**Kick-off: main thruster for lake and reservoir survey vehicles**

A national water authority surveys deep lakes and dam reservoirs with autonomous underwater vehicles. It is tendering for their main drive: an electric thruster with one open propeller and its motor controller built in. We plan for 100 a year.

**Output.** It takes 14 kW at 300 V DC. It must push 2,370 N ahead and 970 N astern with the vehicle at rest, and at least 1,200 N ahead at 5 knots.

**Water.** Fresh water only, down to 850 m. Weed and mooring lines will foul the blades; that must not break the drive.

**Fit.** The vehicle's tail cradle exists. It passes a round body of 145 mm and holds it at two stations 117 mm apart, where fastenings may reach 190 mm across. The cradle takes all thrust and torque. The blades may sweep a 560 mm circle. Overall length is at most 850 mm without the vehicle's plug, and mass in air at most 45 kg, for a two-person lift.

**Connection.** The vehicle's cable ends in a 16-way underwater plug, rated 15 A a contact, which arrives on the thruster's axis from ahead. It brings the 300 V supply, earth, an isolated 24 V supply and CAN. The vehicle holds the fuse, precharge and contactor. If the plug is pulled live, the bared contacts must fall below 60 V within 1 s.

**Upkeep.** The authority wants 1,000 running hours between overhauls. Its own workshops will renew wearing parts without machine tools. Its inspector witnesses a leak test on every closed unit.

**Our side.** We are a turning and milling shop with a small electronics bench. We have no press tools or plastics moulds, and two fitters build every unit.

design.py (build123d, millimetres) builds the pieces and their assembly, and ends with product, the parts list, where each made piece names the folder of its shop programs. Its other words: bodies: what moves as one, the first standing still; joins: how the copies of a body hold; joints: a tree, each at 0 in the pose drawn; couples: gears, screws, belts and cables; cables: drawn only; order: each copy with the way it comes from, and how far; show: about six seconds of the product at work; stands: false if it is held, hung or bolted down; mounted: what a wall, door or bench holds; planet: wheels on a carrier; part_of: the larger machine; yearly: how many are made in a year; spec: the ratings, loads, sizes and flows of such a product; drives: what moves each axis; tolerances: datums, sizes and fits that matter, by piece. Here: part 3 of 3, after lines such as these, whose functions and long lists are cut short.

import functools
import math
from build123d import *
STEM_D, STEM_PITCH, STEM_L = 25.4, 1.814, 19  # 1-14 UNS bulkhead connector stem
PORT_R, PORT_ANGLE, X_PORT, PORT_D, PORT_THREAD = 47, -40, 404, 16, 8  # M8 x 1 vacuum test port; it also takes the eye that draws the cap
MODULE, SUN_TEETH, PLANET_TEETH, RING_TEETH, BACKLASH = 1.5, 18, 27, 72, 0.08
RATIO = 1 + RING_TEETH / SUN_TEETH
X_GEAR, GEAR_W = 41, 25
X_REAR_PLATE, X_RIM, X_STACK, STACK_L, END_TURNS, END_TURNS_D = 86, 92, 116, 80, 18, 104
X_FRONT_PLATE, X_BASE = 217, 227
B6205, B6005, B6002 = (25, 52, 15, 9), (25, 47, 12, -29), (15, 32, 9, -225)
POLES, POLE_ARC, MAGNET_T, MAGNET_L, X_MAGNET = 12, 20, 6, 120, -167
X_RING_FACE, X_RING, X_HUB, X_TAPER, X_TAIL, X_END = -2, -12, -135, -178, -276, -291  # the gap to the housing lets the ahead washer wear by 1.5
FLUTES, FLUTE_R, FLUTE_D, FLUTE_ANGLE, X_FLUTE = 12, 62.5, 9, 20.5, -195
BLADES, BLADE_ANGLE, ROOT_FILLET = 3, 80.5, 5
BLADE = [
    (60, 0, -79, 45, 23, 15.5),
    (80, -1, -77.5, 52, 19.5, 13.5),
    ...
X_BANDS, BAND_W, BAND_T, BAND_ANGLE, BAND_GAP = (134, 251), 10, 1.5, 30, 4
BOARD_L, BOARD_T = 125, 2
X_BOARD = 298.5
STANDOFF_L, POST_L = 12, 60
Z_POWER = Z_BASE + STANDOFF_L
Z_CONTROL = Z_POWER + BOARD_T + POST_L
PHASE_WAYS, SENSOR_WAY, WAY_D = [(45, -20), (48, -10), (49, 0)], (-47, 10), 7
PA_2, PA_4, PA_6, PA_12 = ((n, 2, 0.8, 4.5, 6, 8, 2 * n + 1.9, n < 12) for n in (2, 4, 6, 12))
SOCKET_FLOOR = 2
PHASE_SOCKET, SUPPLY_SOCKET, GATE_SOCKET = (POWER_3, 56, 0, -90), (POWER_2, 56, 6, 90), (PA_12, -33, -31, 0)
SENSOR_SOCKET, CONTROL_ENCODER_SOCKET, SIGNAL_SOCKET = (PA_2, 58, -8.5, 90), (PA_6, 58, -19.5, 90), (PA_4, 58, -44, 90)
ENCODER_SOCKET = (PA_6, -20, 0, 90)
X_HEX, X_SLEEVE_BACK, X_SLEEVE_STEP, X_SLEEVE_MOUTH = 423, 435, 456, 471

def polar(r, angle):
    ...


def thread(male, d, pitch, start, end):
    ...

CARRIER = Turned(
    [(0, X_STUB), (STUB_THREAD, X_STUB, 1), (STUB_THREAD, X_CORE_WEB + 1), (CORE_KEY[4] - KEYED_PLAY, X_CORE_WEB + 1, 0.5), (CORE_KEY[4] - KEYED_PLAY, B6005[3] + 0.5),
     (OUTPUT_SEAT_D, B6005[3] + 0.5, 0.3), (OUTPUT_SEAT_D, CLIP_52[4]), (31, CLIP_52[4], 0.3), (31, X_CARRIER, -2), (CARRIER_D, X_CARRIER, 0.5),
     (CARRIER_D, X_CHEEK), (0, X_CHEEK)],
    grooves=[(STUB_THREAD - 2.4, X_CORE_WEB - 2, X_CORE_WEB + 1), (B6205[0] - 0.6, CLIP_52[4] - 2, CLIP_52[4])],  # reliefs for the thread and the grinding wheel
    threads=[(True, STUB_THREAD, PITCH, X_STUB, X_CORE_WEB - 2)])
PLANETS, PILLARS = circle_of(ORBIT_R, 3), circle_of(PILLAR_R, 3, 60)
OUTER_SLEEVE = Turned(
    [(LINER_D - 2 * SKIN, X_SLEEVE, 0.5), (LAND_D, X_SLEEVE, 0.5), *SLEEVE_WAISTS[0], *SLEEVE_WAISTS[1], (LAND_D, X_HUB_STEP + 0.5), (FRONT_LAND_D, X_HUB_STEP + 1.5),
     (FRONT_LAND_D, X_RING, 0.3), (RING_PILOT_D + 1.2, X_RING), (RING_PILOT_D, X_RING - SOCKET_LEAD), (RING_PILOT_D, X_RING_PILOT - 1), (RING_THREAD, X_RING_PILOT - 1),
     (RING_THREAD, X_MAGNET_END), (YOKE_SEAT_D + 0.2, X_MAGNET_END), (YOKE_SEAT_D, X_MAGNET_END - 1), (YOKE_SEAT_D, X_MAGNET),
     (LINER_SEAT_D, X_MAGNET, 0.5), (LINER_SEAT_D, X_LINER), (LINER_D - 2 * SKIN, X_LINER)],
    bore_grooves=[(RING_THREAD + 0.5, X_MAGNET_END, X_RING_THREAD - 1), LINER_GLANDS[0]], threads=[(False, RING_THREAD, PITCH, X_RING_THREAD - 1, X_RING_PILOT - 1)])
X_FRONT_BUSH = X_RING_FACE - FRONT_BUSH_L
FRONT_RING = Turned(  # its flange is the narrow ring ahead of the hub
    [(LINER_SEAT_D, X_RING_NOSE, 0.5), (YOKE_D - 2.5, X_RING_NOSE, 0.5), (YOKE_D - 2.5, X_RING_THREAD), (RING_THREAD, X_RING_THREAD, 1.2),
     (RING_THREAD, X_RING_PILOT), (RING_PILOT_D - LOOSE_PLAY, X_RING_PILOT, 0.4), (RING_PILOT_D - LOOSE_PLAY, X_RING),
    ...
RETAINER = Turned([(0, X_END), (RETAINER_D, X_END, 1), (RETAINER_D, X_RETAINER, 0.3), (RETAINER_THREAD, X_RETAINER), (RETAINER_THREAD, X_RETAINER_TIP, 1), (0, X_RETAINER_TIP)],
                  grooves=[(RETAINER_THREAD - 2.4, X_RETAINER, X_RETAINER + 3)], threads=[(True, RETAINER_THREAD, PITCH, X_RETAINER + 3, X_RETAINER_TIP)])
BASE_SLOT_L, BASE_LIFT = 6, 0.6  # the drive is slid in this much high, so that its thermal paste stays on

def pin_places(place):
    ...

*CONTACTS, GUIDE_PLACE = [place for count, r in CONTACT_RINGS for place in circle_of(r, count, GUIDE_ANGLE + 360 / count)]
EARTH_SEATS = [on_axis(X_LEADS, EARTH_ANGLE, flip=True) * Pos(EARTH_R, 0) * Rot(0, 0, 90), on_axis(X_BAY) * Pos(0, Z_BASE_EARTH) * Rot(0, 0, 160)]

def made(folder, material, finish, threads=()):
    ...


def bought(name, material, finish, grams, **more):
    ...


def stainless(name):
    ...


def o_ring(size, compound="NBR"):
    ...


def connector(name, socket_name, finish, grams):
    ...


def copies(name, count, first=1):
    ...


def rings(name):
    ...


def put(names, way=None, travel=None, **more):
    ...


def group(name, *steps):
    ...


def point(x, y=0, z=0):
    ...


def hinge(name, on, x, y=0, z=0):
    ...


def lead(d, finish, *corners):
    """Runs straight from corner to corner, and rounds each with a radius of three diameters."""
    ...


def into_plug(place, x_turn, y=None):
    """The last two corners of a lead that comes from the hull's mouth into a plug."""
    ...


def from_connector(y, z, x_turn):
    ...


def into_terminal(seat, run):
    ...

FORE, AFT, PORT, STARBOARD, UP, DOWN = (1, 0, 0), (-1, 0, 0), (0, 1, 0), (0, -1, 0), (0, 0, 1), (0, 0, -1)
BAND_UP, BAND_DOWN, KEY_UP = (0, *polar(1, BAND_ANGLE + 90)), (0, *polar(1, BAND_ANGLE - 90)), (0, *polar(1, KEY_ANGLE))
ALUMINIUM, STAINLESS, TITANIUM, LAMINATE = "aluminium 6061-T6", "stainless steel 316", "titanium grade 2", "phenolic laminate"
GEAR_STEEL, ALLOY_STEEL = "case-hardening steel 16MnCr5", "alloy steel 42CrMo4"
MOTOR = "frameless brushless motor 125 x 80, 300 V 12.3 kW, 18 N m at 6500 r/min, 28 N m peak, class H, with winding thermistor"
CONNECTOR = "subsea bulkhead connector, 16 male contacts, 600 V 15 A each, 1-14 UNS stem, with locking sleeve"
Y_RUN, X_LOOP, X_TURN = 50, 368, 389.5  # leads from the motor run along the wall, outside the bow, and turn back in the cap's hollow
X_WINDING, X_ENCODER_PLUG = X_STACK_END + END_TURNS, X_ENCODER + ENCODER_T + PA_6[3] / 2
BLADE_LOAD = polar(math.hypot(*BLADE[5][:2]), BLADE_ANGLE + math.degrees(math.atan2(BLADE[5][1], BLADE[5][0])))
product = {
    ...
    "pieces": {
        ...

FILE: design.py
        "Motor shaft": made("motor_shaft", GEAR_STEEL, "steel"),
        "Magnet holder": made("magnet_holder", ALUMINIUM, "aluminium"),
        "Rear plate": made("rear_plate", ALUMINIUM, "aluminium"),
        "Front plate": made("front_plate", ALUMINIUM, "aluminium"),
        "Ring gear": made("ring_gear", ALLOY_STEEL, "steel"),
        "Carrier": made("carrier", ALLOY_STEEL, "steel", CARRIER.listed_threads()),
        "Carrier cheek": made("carrier_cheek", ALLOY_STEEL, "steel"),
        "Planet pin": made("planet_pin", "bearing steel 100Cr6", "steel"),
        "Planet": made("planet", GEAR_STEEL, "steel"),
        "Bearing spacer": made("bearing_spacer", "bearing steel 100Cr6", "steel"),
        "Inner core": made("inner_core", "steel C45", "steel"),
        "Rotor tip": made("rotor_tip", "aluminium 7075-T6", "aluminium"),
        "Sheath": made("sheath", STAINLESS, "stainless steel"),
        "Outer sleeve": made("outer_sleeve", STAINLESS, "stainless steel", OUTER_SLEEVE.listed_threads()),
        "Yoke": made("yoke", "mild steel S235", "zinc steel"),
        "Liner": made("liner", STAINLESS, "stainless steel"),
        "Front ring": made("front_ring", STAINLESS, "polished stainless steel", FRONT_RING.listed_threads()),
        "Propeller": made("propeller", STAINLESS, "polished stainless steel"),
        "Cone": made("cone", ALUMINIUM, "polished aluminium"),
        "Front bush": made("front_bush", LAMINATE, "#7a4a26 plastic"),
        "Rear bush": made("rear_bush", LAMINATE, "#7a4a26 plastic"),
        "Ahead washer": made("ahead_washer", LAMINATE, "#7a4a26 plastic"),
        "Astern washer": made("astern_washer", LAMINATE, "#7a4a26 plastic"),
        "Front journal": made("front_journal", STAINLESS, "chrome"),
        "Rear journal": made("rear_journal", STAINLESS, "chrome"),
        "Thrust runner": made("thrust_runner", STAINLESS, "chrome"),
        "Tail washer": made("tail_washer", STAINLESS, "stainless steel"),
        "Retainer": made("retainer", STAINLESS, "stainless steel", RETAINER.listed_threads()),
        "Drive base": made("drive_base", ALUMINIUM, "aluminium"),
        "Drive bow": made("drive_bow", ALUMINIUM, "aluminium"),
        "Drive wedge": made("drive_wedge", "brass C360", "brass"),
        "Power board": made("power_board", "FR4", "green"),
        "Control board": made("control_board", "FR4", "green"),
        "Encoder board": made("encoder_board", "FR4", "green"),
        "Motor stator": bought(MOTOR, "electrical steel M270-35A", "steel", 4000),
        "Motor winding": bought(MOTOR, "copper", "copper", 330),
        "Motor rotor": bought(MOTOR, "electrical steel M270-35A", "blackened steel", 1550),
        "Inner magnet": bought("NdFeB N35SH arc magnet R41/R47 x 20 deg x 120", "neodymium", "nickel", 83),
        "Outer magnet": bought("NdFeB N35SH arc magnet R52.7/R58.7 x 20 deg x 120", "neodymium", "nickel", 105),
        "Potting": bought("epoxy potting resin", "epoxy", "#3a3026 plastic", 9),
        "Encoder magnet": {"bought": "MAGNET 8x3"},  # magnetised across its diameter
        **{f"Rear motor bearing {ring}": bought("ball bearing 6907-2Z, 35 x 55 x 10", "bearing steel 100Cr6", "steel", grams) for ring, grams in (("inner", 25), ("outer", 50))},
        **{f"{name} bearing {ring}": {"bought": f"BEARING {size}"}
           for name, size in (("Front motor", 6204), ("Output", 6205), ("Coupling", 6005), ("Tip", 6002)) for ring in ("inner", "outer")},
        "Needle cage": bought("needle roller bearing cage K 15 x 19 x 24", "bearing steel 100Cr6", "steel", 11),
        "Planet washer": bought("thrust washer AS 1528", "spring steel", "steel", 3),
        "Lip seal": bought("rotary shaft lip seal DIN 3760 A 32 x 45 x 7", "rubber FKM", "brown rubber", 10),
        "Output seal": bought("rotary shaft lip seal DIN 3760 A 30 x 47 x 7", "rubber FKM", "brown rubber", 11),
        "Wave spring": bought("crest-to-crest wave spring for a 47 mm bore, 5 mm free, 130 N at 3 mm", "spring steel", "steel", 4),
        "Rotor circlip": bought("circlip DIN 471 30 x 1.5", "spring steel", "blackened steel", 3, flexible=True),
        "Shaft circlip": bought("circlip DIN 471 35 x 1.5", "spring steel", "blackened steel", 4, flexible=True),
        "Plate circlip": bought("circlip DIN 472 55 x 2", "spring steel", "blackened steel", 8, flexible=True),
        "Bulkhead circlip": bought("circlip DIN 472 52 x 2", "spring steel", "blackened steel", 8, flexible=True),
        "Rotor key": bought("parallel key DIN 6885 A 8 x 7 x 50", "steel C45", "steel", 21),
        "Core key": bought("parallel key DIN 6885 A 8 x 7 x 32", "steel C45", "steel", 13),
        "Hub key": bought("parallel key DIN 6885 A 4 x 4 x 20, A4", STAINLESS, "stainless steel", 2.4),
        "Core washer": {"bought": "ISO7089 M20"},
        "Core nut": {"bought": "ISO10511 M20x1.5"},
        **{name: {"bought": "ISO2338 4x16"} for name in ("Dowel", "Stator dowel", "Base dowel")},
        "Bow dowel": {"bought": "ISO2338 3x8"},
        "Cap pin": stainless("ISO2338 3x8"),
        "Lock cord": bought("nylon cord 3 mm, 410 long", "PA6", "black plastic", 3.3),
        "Washer pin": stainless("ISO2338 4x32"),
        "Stop pin": stainless("ISO2338 4x10"),
        "Band strip": bought("self-adhesive EPDM strip 6 x 1.5, 60 Shore A", "rubber EPDM", "black rubber", 2.3),
        "Band screw": stainless("ISO4762 M5x30"),  # A4-80, 5 N m
        "Cone screw": stainless("ISO4762 M4x20"),
        "Tie screw": {"bought": "ISO4762 M5x120"},
        "Ring screw": {"bought": "ISO4762 M4x35"},
        "Cheek screw": {"bought": "ISO10642 M6x16"},
        "Wedge screw": {"bought": "ISO4762 M5x25"},
        "Wedge washer": {"bought": "ISO7089 M5"},
        "Encoder screw": {"bought": "ISO4762 M3x12"},
        "Transistor screw": {"bought": "ISO4762 M3x12"},
        "Board screw": {"bought": "ISO4762 M3x8"},
        "Post screw": {"bought": "ISO4762 M4x8"},
        "Post washer": {"bought": "DIN137 M4"},
        "Earth screw": {"bought": "ISO4762 M4x8"},
        "Earth washer": {"bought": "DIN137 M4"},
        "Earth terminal": bought("crimp ring terminal DIN 46234, M4, 2.5 mm2", "copper", "tin", 1),
        "Grommet": bought("silicone cable grommet, 5 mm bore, for a 7 mm hole, 10 mm grip", "silicone", "black rubber", 0.3),
        "Hull O-ring": o_ring("125x3"),  # those on spigots are stretched by 2.5 %
        "Can O-ring": o_ring("95x3"),
        "Spindle O-ring": o_ring("85x3"),
        "Plate O-ring": o_ring("121x2", "FKM"),
        "Sleeve O-ring": o_ring("123x2"),
        "Liner O-ring": o_ring("104x2"),
        "Connector O-ring": o_ring("30x2"),
        "Plug O-ring": o_ring("9.5x1.5"),
        **{name: bought("sealing screw M8 x 1, A4", STAINLESS, "stainless steel", 8, threads=[thread(True, PORT_THREAD, 1, (0, 0, 0), (0, 0, -10))])
           for name in ("Test plug", "Filler screw")},
        "Connector shell": bought(CONNECTOR, "brass CW617N", "brass", 190, threads=[thread(True, STEM_D, STEM_PITCH, (0, 0, 0), (0, 0, -STEM_L))]),
        "Connector insert": bought(CONNECTOR, "rubber CR", "black rubber", 45),
        "Contact": bought(CONNECTOR, "brass C360", "gold", 0.4),
        "Guide pin": bought(CONNECTOR, "brass C360", "gold", 1.6),
        "Locking sleeve": bought(CONNECTOR, "acetal (POM)", "#e8383c plastic", 45),
        "Transistor": bought("SiC MOSFET IMW65R020M2H, TO-247, 650 V 83 A, 20 milliohm, for 0 / 18 V gate drive", "epoxy", "black plastic", 6),
        "Insulator": bought("alumina thermal pad for TO-247, 20 x 25 x 1", "ceramic", "white plastic", 2),
        "Supply diode": bought("dual rectifier diode, common cathode, TO-247, 600 V 2 x 30 A, leakage at most 1 mA hot", "epoxy", "black plastic", 6),
        "Bus capacitor": bought("snap-in electrolytic capacitor 470 uF 450 V, 30 x 50, 6 A ripple at 60 C", "aluminium", "#1d3f9c plastic", 50),
        "Discharge resistor": bought("PTC discharge resistor, 250 ohm, 140 J, 600 V, 13.5 x 7", "ceramic", "grey plastic", 4),
        "Bleed resistor": bought("wirewound resistor 33 kohm 5 W, 22 x 9 x 9", "ceramic", "white plastic", 5),  # 2.7 W at 300 V
        "Standoff": bought("hex standoff M3 x 12, male-female", "brass C360", "brass", 2,
                           threads=[thread(True, 3, 0.5, (0, 0, 0), (0, 0, -6)), thread(False, 3, 0.5, (0, 0, STANDOFF_L), (0, 0, STANDOFF_L - 8))]),
        "Bus post": bought("hex standoff M4 x 60, female-female", "brass C360", "brass", 16, threads=[thread(False, 4, 0.7, (0, 0, 0), (0, 0, POST_L))]),
        "Encoder spacer": bought("nylon spacer 3.2 x 6 x 4", "PA6", "white plastic", 0.1),
        **connector("Phase", "3-pole 600 V 60 A", "#e0b020 plastic", 7),
        **connector("Supply", "2-pole 600 V 60 A", "#e0b020 plastic", 5),
        **connector("Signal", "JST PA 4-pole", "white plastic", 0.3),
        **connector("Thermistor", "JST PA 2-pole", "white plastic", 0.2),
        **connector("Gate", "JST PA 12-pole", "white plastic", 0.7),
        **connector("Encoder", "JST PA 6-pole", "white plastic", 0.4),
    },
    "bodies": {
        "housing": ["Housing-1"],
        "propeller": ["Propeller-1", "Cone-1", "Outer sleeve-1", "Yoke-1", "Front ring-1", "Liner-1", "Hub key-1", "Front bush-1", "Rear bush-1", "Ahead washer-1",
                      "Astern washer-1", "Sleeve O-ring-1", *copies("Liner O-ring", 2), *copies("Washer pin", 2),
                      *copies("Cone screw", FLUTES), *copies("Outer magnet", POLES), *copies("Potting", POLES)],
        "carrier": ["Carrier-1", "Carrier cheek-1", "Bearing spacer-1", "Inner core-1", "Core key-1", "Core washer-1", "Core nut-1", "Rotor tip-1", "Sheath-1",
                    "Output bearing inner-1", "Coupling bearing inner-1", "Tip bearing inner-1", *copies("Cheek screw", 3), *copies("Planet pin", 3),
                    *copies("Planet washer", 6), *copies("Inner magnet", POLES)],
        "motor": ["Motor shaft-1", "Motor rotor-1", "Rotor key-1", "Rotor circlip-1", "Shaft circlip-1", "Magnet holder-1", "Encoder magnet-1",
                  "Rear motor bearing inner-1", "Front motor bearing inner-1"],
        **{f"planet {k}": [f"Planet-{k}", f"Needle cage-{k}"] for k in (1, 2, 3)},
    },
    # Screws and the retainer are set with thread locker; those that carry current have spring washers. The threads of bulkhead, can and spindle
    # are greased and drawn to 200 N m, each by its own spanner holes, so that they open again; the water presses them shut.
    # Circlips locate the rear motor bearing and the output bearing; the outer rings of the other three float.
    # The gear runs in 80 ml of fluid grease, between two lip seals and the rear plate's O-ring.
    "joins": [
        ["Motor stator-1", "Housing-1", "press"],  # shrunk in; tie screws and dowels lie in its slots
        *[[name, "Rear plate-1", "press"] for name in ("Lip seal-1", *copies("Dowel", 2), *copies("Stator dowel", 3))],
        *[[name, "Front plate-1", "press"] for name in ("Base dowel-1", *copies("Stator dowel", 3, 4))],
        *[[name, "Drive base-1", "press"] for name in copies("Bow dowel", 2)],
        ["Output seal-1", "Bulkhead-1", "press"],
        ["Cap pin-1", "Front cap-1", "press"],
        ["Front journal-1", "Can-1", "glue"],  # retaining compound
        *[[name, "Motor shaft-1", "press"] for name in ("Rear motor bearing inner-1", "Front motor bearing inner-1")],
        ["Magnet holder-1", "Motor shaft-1", "glue"],
        ["Encoder magnet-1", "Magnet holder-1", "glue"],
        *[[name, "Carrier-1", "press"] for name in ("Output bearing inner-1", "Coupling bearing inner-1", *copies("Planet pin", 3))],
        ["Rotor tip-1", "Inner core-1", "press"],
        ["Tip bearing inner-1", "Rotor tip-1", "press"],
        *[[name, "Inner core-1", "glue"] for name in ("Sheath-1", *copies("Inner magnet", POLES))],
        *[[name, "Yoke-1", "glue"] for name in (*copies("Outer magnet", POLES), *copies("Potting", POLES))],
        *[[name, "Outer sleeve-1", "glue"] for name in ("Yoke-1", "Liner-1")],
        *[[name, "Front ring-1", "glue"] for name in ("Liner-1", "Outer sleeve-1", "Front bush-1")],  # the second locks the ring's thread
        *[[name, "Cone-1", "glue"] for name in ("Rear bush-1", "Ahead washer-1", "Astern washer-1")],
        *[[name, "Cone-1", "press"] for name in copies("Washer pin", 2)],  # shut in by the thrust washers
        *[[name, "Spindle-1", "press"] for name in copies("Stop pin", 4)],  # shut in by the runner and the retainer
        *[[f"Band strip-{k}", f"Band half-{k}", "glue"] for k in range(1, 5)],  # carries no thrust or torque
        *[[f"{kind} lug-{2 * band + k}", f"Band half-{2 * band + half}", "weld"]  # TIG, across the band and down both sides, where it is dressed flush
          for band in (0, 1) for half, kind in ((1, "Plain"), (2, "Tapped")) for k in (1, 2)],
        *[[name, "Power board-1", "solder"] for name in ("Phase socket-1", "Gate socket-1", "Supply diode-1", *copies("Transistor", 6))],
        *[[name, "Control board-1", "solder"] for name in
          ("Supply socket-1", "Signal socket-1", "Thermistor socket-1", "Gate socket-2", "Encoder socket-2", "Discharge resistor-1", "Bleed resistor-1", *copies("Bus capacitor", 3))],  # the capacitors are also bedded in silicone
        ["Encoder socket-1", "Encoder board-1", "solder"],
    ],
    "joints": [
        hinge("propeller", "housing", (X_FRONT_BUSH + X_TAIL) / 2),
        hinge("carrier", "housing", B6205[3]),
        hinge("motor", "housing", X_STACK + STACK_L / 2),
        *[hinge(f"planet {k}", "carrier", X_GEAR + GEAR_W / 2, *place) for k, place in enumerate(PLANETS, 1)],
    ],
    "couples": [
        {"follows": "carrier", "drive": "propeller", "ratio": 1, "between": ["Inner magnet-1", "Outer magnet-1"]},  # no teeth: magnets pull through the can's wall, lag under load and slip in a jam
        *[{"follows": f"planet {k}", "drive": "carrier", "ratio": -RING_TEETH / PLANET_TEETH, "between": [f"Planet-{k}", "Ring gear-1"], "planet": True} for k in (1, 2, 3)],
        {"follows": "motor", "drive": "carrier", "ratio": RATIO, "between": ["Motor shaft-1", "Planet-1"], "planet": True},
    ],
    # The controller holds the peak under the coupling's slip, and the speed astern to 1000 r/min (970 N).
    "drives": [{"joint": "propeller", "by": ["Motor stator-1", "Motor rotor-1"], "rated": 87, "peak": 130, "speed": 7800}],
    # Rails, both from the vehicle, which holds fuse, precharge, contactor, insulation monitor and emergency stop:
    #   300 V DC, 47 A: five contacts a pole -> supply leads -> supply plug -> bleed resistor and shunt on the control board -> one bus post -> supply diode on the drive base
    #   -> bridge and, over a second post, bus capacitors and discharge resistor. The other two posts are the negative pole.
    #   24 V, 0.3 A, and CAN, both isolated in the vehicle: four contacts -> signal lead -> signal plug -> control board, which makes 18 V for the gates and 3.3 V.
    # When the 24 V fails, as when the connector is pulled, the discharge resistor takes the bus under 60 V in 0.6 s, if the motor stands still.
    # The supply diode parts the contacts from the bus, and the bleed resistor empties their side. The controller stops braking at 380 V on the bus.
    # Earth: two contacts -> two earth leads -> their own screws in the cap and in the drive base; their seats, the bay and the hull's thread are bare of anodising.
    # Motor: six 83 A MOSFETs on the power board -> phase plug (60 A) -> three 6 mm2 leads through the front plate.
    # Winding thermistor: its pair -> thermistor plug -> controller. Encoder: 3.3 V and SPI -> encoder lead -> controller.
    # Gate signals, 18 V and the bridge's thermistor: gate lead between the two boards. No brake; the drive stops when CAN falls silent.
    # The motor's leads reach out of the hull's mouth; those of the connector have loops that let the cap stand 75 off while they are plugged.
    "cables": [
        *[lead(5, finish, (X_WINDING, y, z), (X_BASE + 10, y, z), (X_BASE + 40, Y_RUN, run), (X_TURN, Y_RUN, run), *into_plug(PHASE_SOCKET, X_TURN, pin))
          for finish, (y, z), run, (_, pin) in zip(("yellow rubber", "orange rubber", "blue rubber"), PHASE_WAYS, (-20, -6, 7), pin_places(PHASE_SOCKET))],
        *[lead(5, finish, *from_connector(side * 4.5, 3, X_LOOP), (X_LOOP, side * 42, 3), (X_TURN, side * 42, 30), *into_plug(SUPPLY_SOCKET, X_TURN, pin))
          for finish, side, (_, pin) in zip(("black rubber", "red rubber"), (-1, 1), pin_places(SUPPLY_SOCKET))],
        lead(3, "grey rubber", *from_connector(0, -6.5, 376), (376, -46, -36), (376, -53, 10), *into_plug(SIGNAL_SOCKET, 373)),
        lead(3, "green rubber", *from_connector(-4.5, -4, 381), (381, -28, -7), *into_terminal(EARTH_SEATS[0], 10)),
        lead(3, "green rubber", *from_connector(4.5, -4, X_LOOP), (X_LOOP, -44, -12), *into_terminal(EARTH_SEATS[1], 20)),
        lead(2, "white rubber", (X_WINDING, *SENSOR_WAY), (X_BASE + 10, *SENSOR_WAY), (X_BASE + 40, -Y_RUN, 17), (X_LOOP + 1, -Y_RUN, 17), *into_plug(SENSOR_SOCKET, X_LOOP + 1)),
        lead(3, "grey rubber", (X_ENCODER_PLUG, ENCODER_SOCKET[1] - PA_6[5] + SOCKET_FLOOR, 0), (X_ENCODER_PLUG, -Y_RUN, 0), (X_BASE + 40, -Y_RUN, 13), (374, -Y_RUN, 13),
             *into_plug(CONTROL_ENCODER_SOCKET, 374)),
        lead(4, "grey rubber", *((X_BOARD + GATE_SOCKET[1], GATE_SOCKET[2], z) for z in (Z_POWER + BOARD_T + PA_12[5], Z_CONTROL - PA_12[5]))),
    ],
    "order": [
        put("Housing-1"),
        group("motor shaft",
              put("Motor shaft-1"),
              put(rings("Rear motor"), AFT, 70),
              put("Shaft circlip-1", AFT, 60),
              put("Magnet holder-1", FORE, 15),
              put("Encoder magnet-1", FORE, 10)),
        group("encoder", put("Encoder board-1"), put("Encoder socket-1", FORE, 10)),
        group("front plate",
              put("Front plate-1"),
              put(copies("Stator dowel", 3, 4), AFT, 20),
              put("Base dowel-1", FORE, 20),
              put(copies("Grommet", 4), FORE, 15),
              put("Wave spring-1", AFT, 30),
              put(copies("Encoder spacer", 3), FORE, 10),
              put("@encoder", FORE, 15),
              put(copies("Encoder screw", 3), FORE, 20),
              put("Encoder plug-1", STARBOARD, 10)),
        group("motor",
              put("Rear plate-1"),
              put("Plate O-ring-1", FORE, 35),
              put("Lip seal-1", FORE, 40),
              put(copies("Dowel", 2), AFT, 20),
              put(copies("Stator dowel", 3), FORE, 20),
              put("@motor shaft", FORE, 80),
              put("Plate circlip-1", FORE, 135),
              put("Rotor key-1", PORT, 20),
              put("Motor rotor-1", FORE, 120),
              put("Rotor circlip-1", FORE, 40),
              put(rings("Front motor"), FORE, 35),
              put(["Motor stator-1", *copies("Motor winding", 2)], FORE, 135),  # on a guide, against the magnets' pull
              put("@front plate", FORE, 45),  # the leads are drawn through its grommets here, and then get their plugs
              put(copies("Tie screw", 3), FORE, 130),
              put("Ring gear-1", AFT, 35),
              put(copies("Ring screw", 6), AFT, 45)),
        put("@motor", AFT, 240),  # leads first, into the housing at 140 C, until the rear plate's rim meets its shoulder
        group("carrier",
              put("Carrier-1"),
              put(copies("Planet pin", 3), FORE, 50),
              put(copies("Planet washer", 3), FORE, 40),
              put(copies("Needle cage", 3), FORE, 40),
              put(copies("Planet", 3), FORE, 40),
              put(copies("Planet washer", 3, 4), FORE, 15),
              put("Carrier cheek-1", FORE, 15),
              put(copies("Cheek screw", 3), FORE, 25)),
        group("inner rotor",
              put("Inner core-1"),
              put(copies("Inner magnet", POLES), AFT, 125),
              put("Sheath-1", AFT, 135)),
        group("output",
              put("Bulkhead-1"),
              put(copies("Hull O-ring", 2), FORE, 35),
              put(copies("Can O-ring", 2), AFT, 35),
              put("Output seal-1", FORE, 40),
              put(rings("Output"), FORE, 35),
              put("Bulkhead circlip-1", FORE, 20),
              put("@carrier", FORE, 135),
              put("Bearing spacer-1", AFT, 110),
              put(rings("Coupling"), AFT, 80)),
        put("@output", AFT, 80),  # the planets are turned into mesh by the shaft before the thread starts
        put("Plug O-ring-2", AFT, 50),
        put("Filler screw-1", AFT, 60),  # after the grease
        put("Core key-1", PORT, 60),
        put("@inner rotor", AFT, 70),
        put("Core washer-1", AFT, 115),
        put("Core nut-1", AFT, 110),
        put("Rotor tip-1", AFT, 25),
        put(rings("Tip"), AFT, 15),
        group("spindle", put("Spindle-1"), put(copies("Stop pin", 4), AFT, 55), put(copies("Spindle O-ring", 2), FORE, 35)),
        group("can", put("Can-1"), put("@spindle", AFT, 35)),
        put("@can", AFT, 235),
        put("Front journal-1", AFT, 290),
        group("power board",
              put("Power board-1"),
              put(["Phase socket-1", "Gate socket-1"], UP, 10),
              put(copies("Bus post", 4), UP, 10),
              put(copies("Post washer", 4), DOWN, 10),
              put(copies("Post screw", 4), DOWN, 15)),
        group("control board",
              put("Control board-1"),
              put(["Supply socket-1", "Signal socket-1", "Thermistor socket-1", "Gate socket-2", "Encoder socket-2", *copies("Bus capacitor", 3)], DOWN, 10),
              put(["Discharge resistor-1", "Bleed resistor-1"], UP, 10)),
        group("drive",
              put("Drive base-1"),
              put(copies("Bow dowel", 2), UP, 10),
              put(copies("Insulator", 7), UP, 10),
              put([*copies("Transistor", 6), "Supply diode-1"], UP, 10),
              put(copies("Transistor screw", 7), UP, 20),
              put(copies("Standoff", 4), UP, 15),
              put("@power board", UP, 15),
              put(copies("Board screw", 4), UP, 15),
              put("@control board", UP, 60),
              put(copies("Post washer", 4, 5), UP, 10),
              put(copies("Post screw", 4, 5), UP, 15),
              put("Gate plug-1", UP, 8),
              put("Gate plug-2", DOWN, 8),
              put("Drive bow-1", UP, 90)),
        put("@drive", path=[[0, 0, BASE_LIFT], [175, 0, 0]]),  # with thermal paste under its base, between the motor's leads
        put("Drive wedge-1", FORE, 110),
        put("Wedge washer-1", FORE, 90),
        put("Wedge screw-1", FORE, 115),
        put(["Phase plug-1", "Supply plug-1", "Thermistor plug-1", "Encoder plug-2", "Signal plug-1"], FORE, 45),
        put("Earth terminal-2", FORE, 40),
        put("Earth washer-2", FORE, 40),
        put("Earth screw-2", FORE, 45),
        group("cap",
              put("Front cap-1"),
              put("Cap pin-1", (0, *polar(1, BAND_ANGLE)), 15),
              put(copies("Hull O-ring", 2, 3), AFT, 35),
              put("Connector O-ring-1", FORE, 10),
              put(["Connector shell-1", "Connector insert-1", "Locking sleeve-1", "Guide pin-1", *copies("Contact", len(CONTACTS))], FORE, 25),
              put("Earth terminal-1", AFT, 40),
              put("Earth washer-1", AFT, 40),
              put("Earth screw-1", AFT, 45)),
        put("@cap", FORE, 35),
        put("Lock cord-1", in_place="threaded"),
        put("Plug O-ring-1", FORE, 20),
        put("Test plug-1", FORE, 30),
        group("cone",
              put("Cone-1"),
              put("Rear bush-1", FORE, 145),
              put(copies("Washer pin", 2), AFT, 40),
              put("Ahead washer-1", FORE, 115),
              put("Astern washer-1", AFT, 10)),
        group("front ring", put("Front ring-1"), put("Sleeve O-ring-1", AFT, 35), put("Liner O-ring-2", AFT, 10)),
        group("hub",
              put("Outer sleeve-1"),
              put("Liner O-ring-1", AFT, 20),
              put("Yoke-1", FORE, 160),
              put(copies("Outer magnet", POLES), FORE, 160),
              put("Liner-1", FORE, 170),
              put(copies("Potting", POLES), in_place="poured"),
              put("@front ring", FORE, 40),
              put("Front bush-1", FORE, 30),
              put("Hub key-1", KEY_UP, 15),
              put("Propeller-1", AFT, 175),
              put("@cone", AFT, 50),
              put(copies("Cone screw", FLUTES), AFT, 110)),
        put("Thrust runner-1", AFT, 50),
        put("Rear journal-1", AFT, 45),
        put("@hub", AFT, 295),  # fed on by a screw jig against the magnets' pull
        put("Tail washer-1", AFT, 20),
        put("Retainer-1", AFT, 25),
        *[put(f"Band key-{2 * band + k}", (0, *polar(1, BAND_ANGLE + 180 * (k - 1))), 15) for band in (0, 1) for k in (1, 2)],
        *[step for band in (0, 1) for half, kind, way in ((2, "Tapped", BAND_DOWN), (1, "Plain", BAND_UP)) for step in (
            group(f"band half {2 * band + half}",
                  put(f"Band half-{2 * band + half}"),
                  *[put(f"{kind} lug-{2 * band + k}", (0, *polar(1, BAND_ANGLE + 180 * (half + k))), 15) for k in (1, 2)],
                  put(f"Band strip-{2 * band + half}", FORE, 15)),
            put(f"@band half {2 * band + half}", way, 80))],
        put(copies("Band screw", 4), BAND_UP, 40),
    ],
    "show": [
        {"move": {"propeller": 180}, "seconds": 1.2},
        {"move": {"propeller": 1260}, "seconds": 2.6, "steady": True},
        {"move": {"propeller": 720}, "seconds": 2.2},
    ],
    "tolerances": {"together": [["Rear plate", "Ring gear"]]},
    "stands": False,
    "mounted": ["Band half-2", "Band half-4"],  # the vehicle's cradle holds them by their lugs
    "part_of": "autonomous underwater vehicle",
    "spec": {
        "size": [X_SLEEVE_MOUTH - X_END, None, None],
        "grams": 33700,
        "volts": 300,
        "watts": 14000,
        "ip": 68,  # to 850 m: the hull bears 86 bar from outside
        "loads": [{"on": "Propeller-1", "newtons": 2370, "way": list(FORE)}, {"on": "Propeller-1", "newtons": 970, "way": list(AFT)},
                  {"on": "Propeller-1", "newtons": 2370 / BLADES, "way": list(FORE), "at": point(BLADE[5][2], *BLADE_LOAD)},  # one blade's share
                  {"joint": "propeller", "newton_metres": 87}],
    },
}
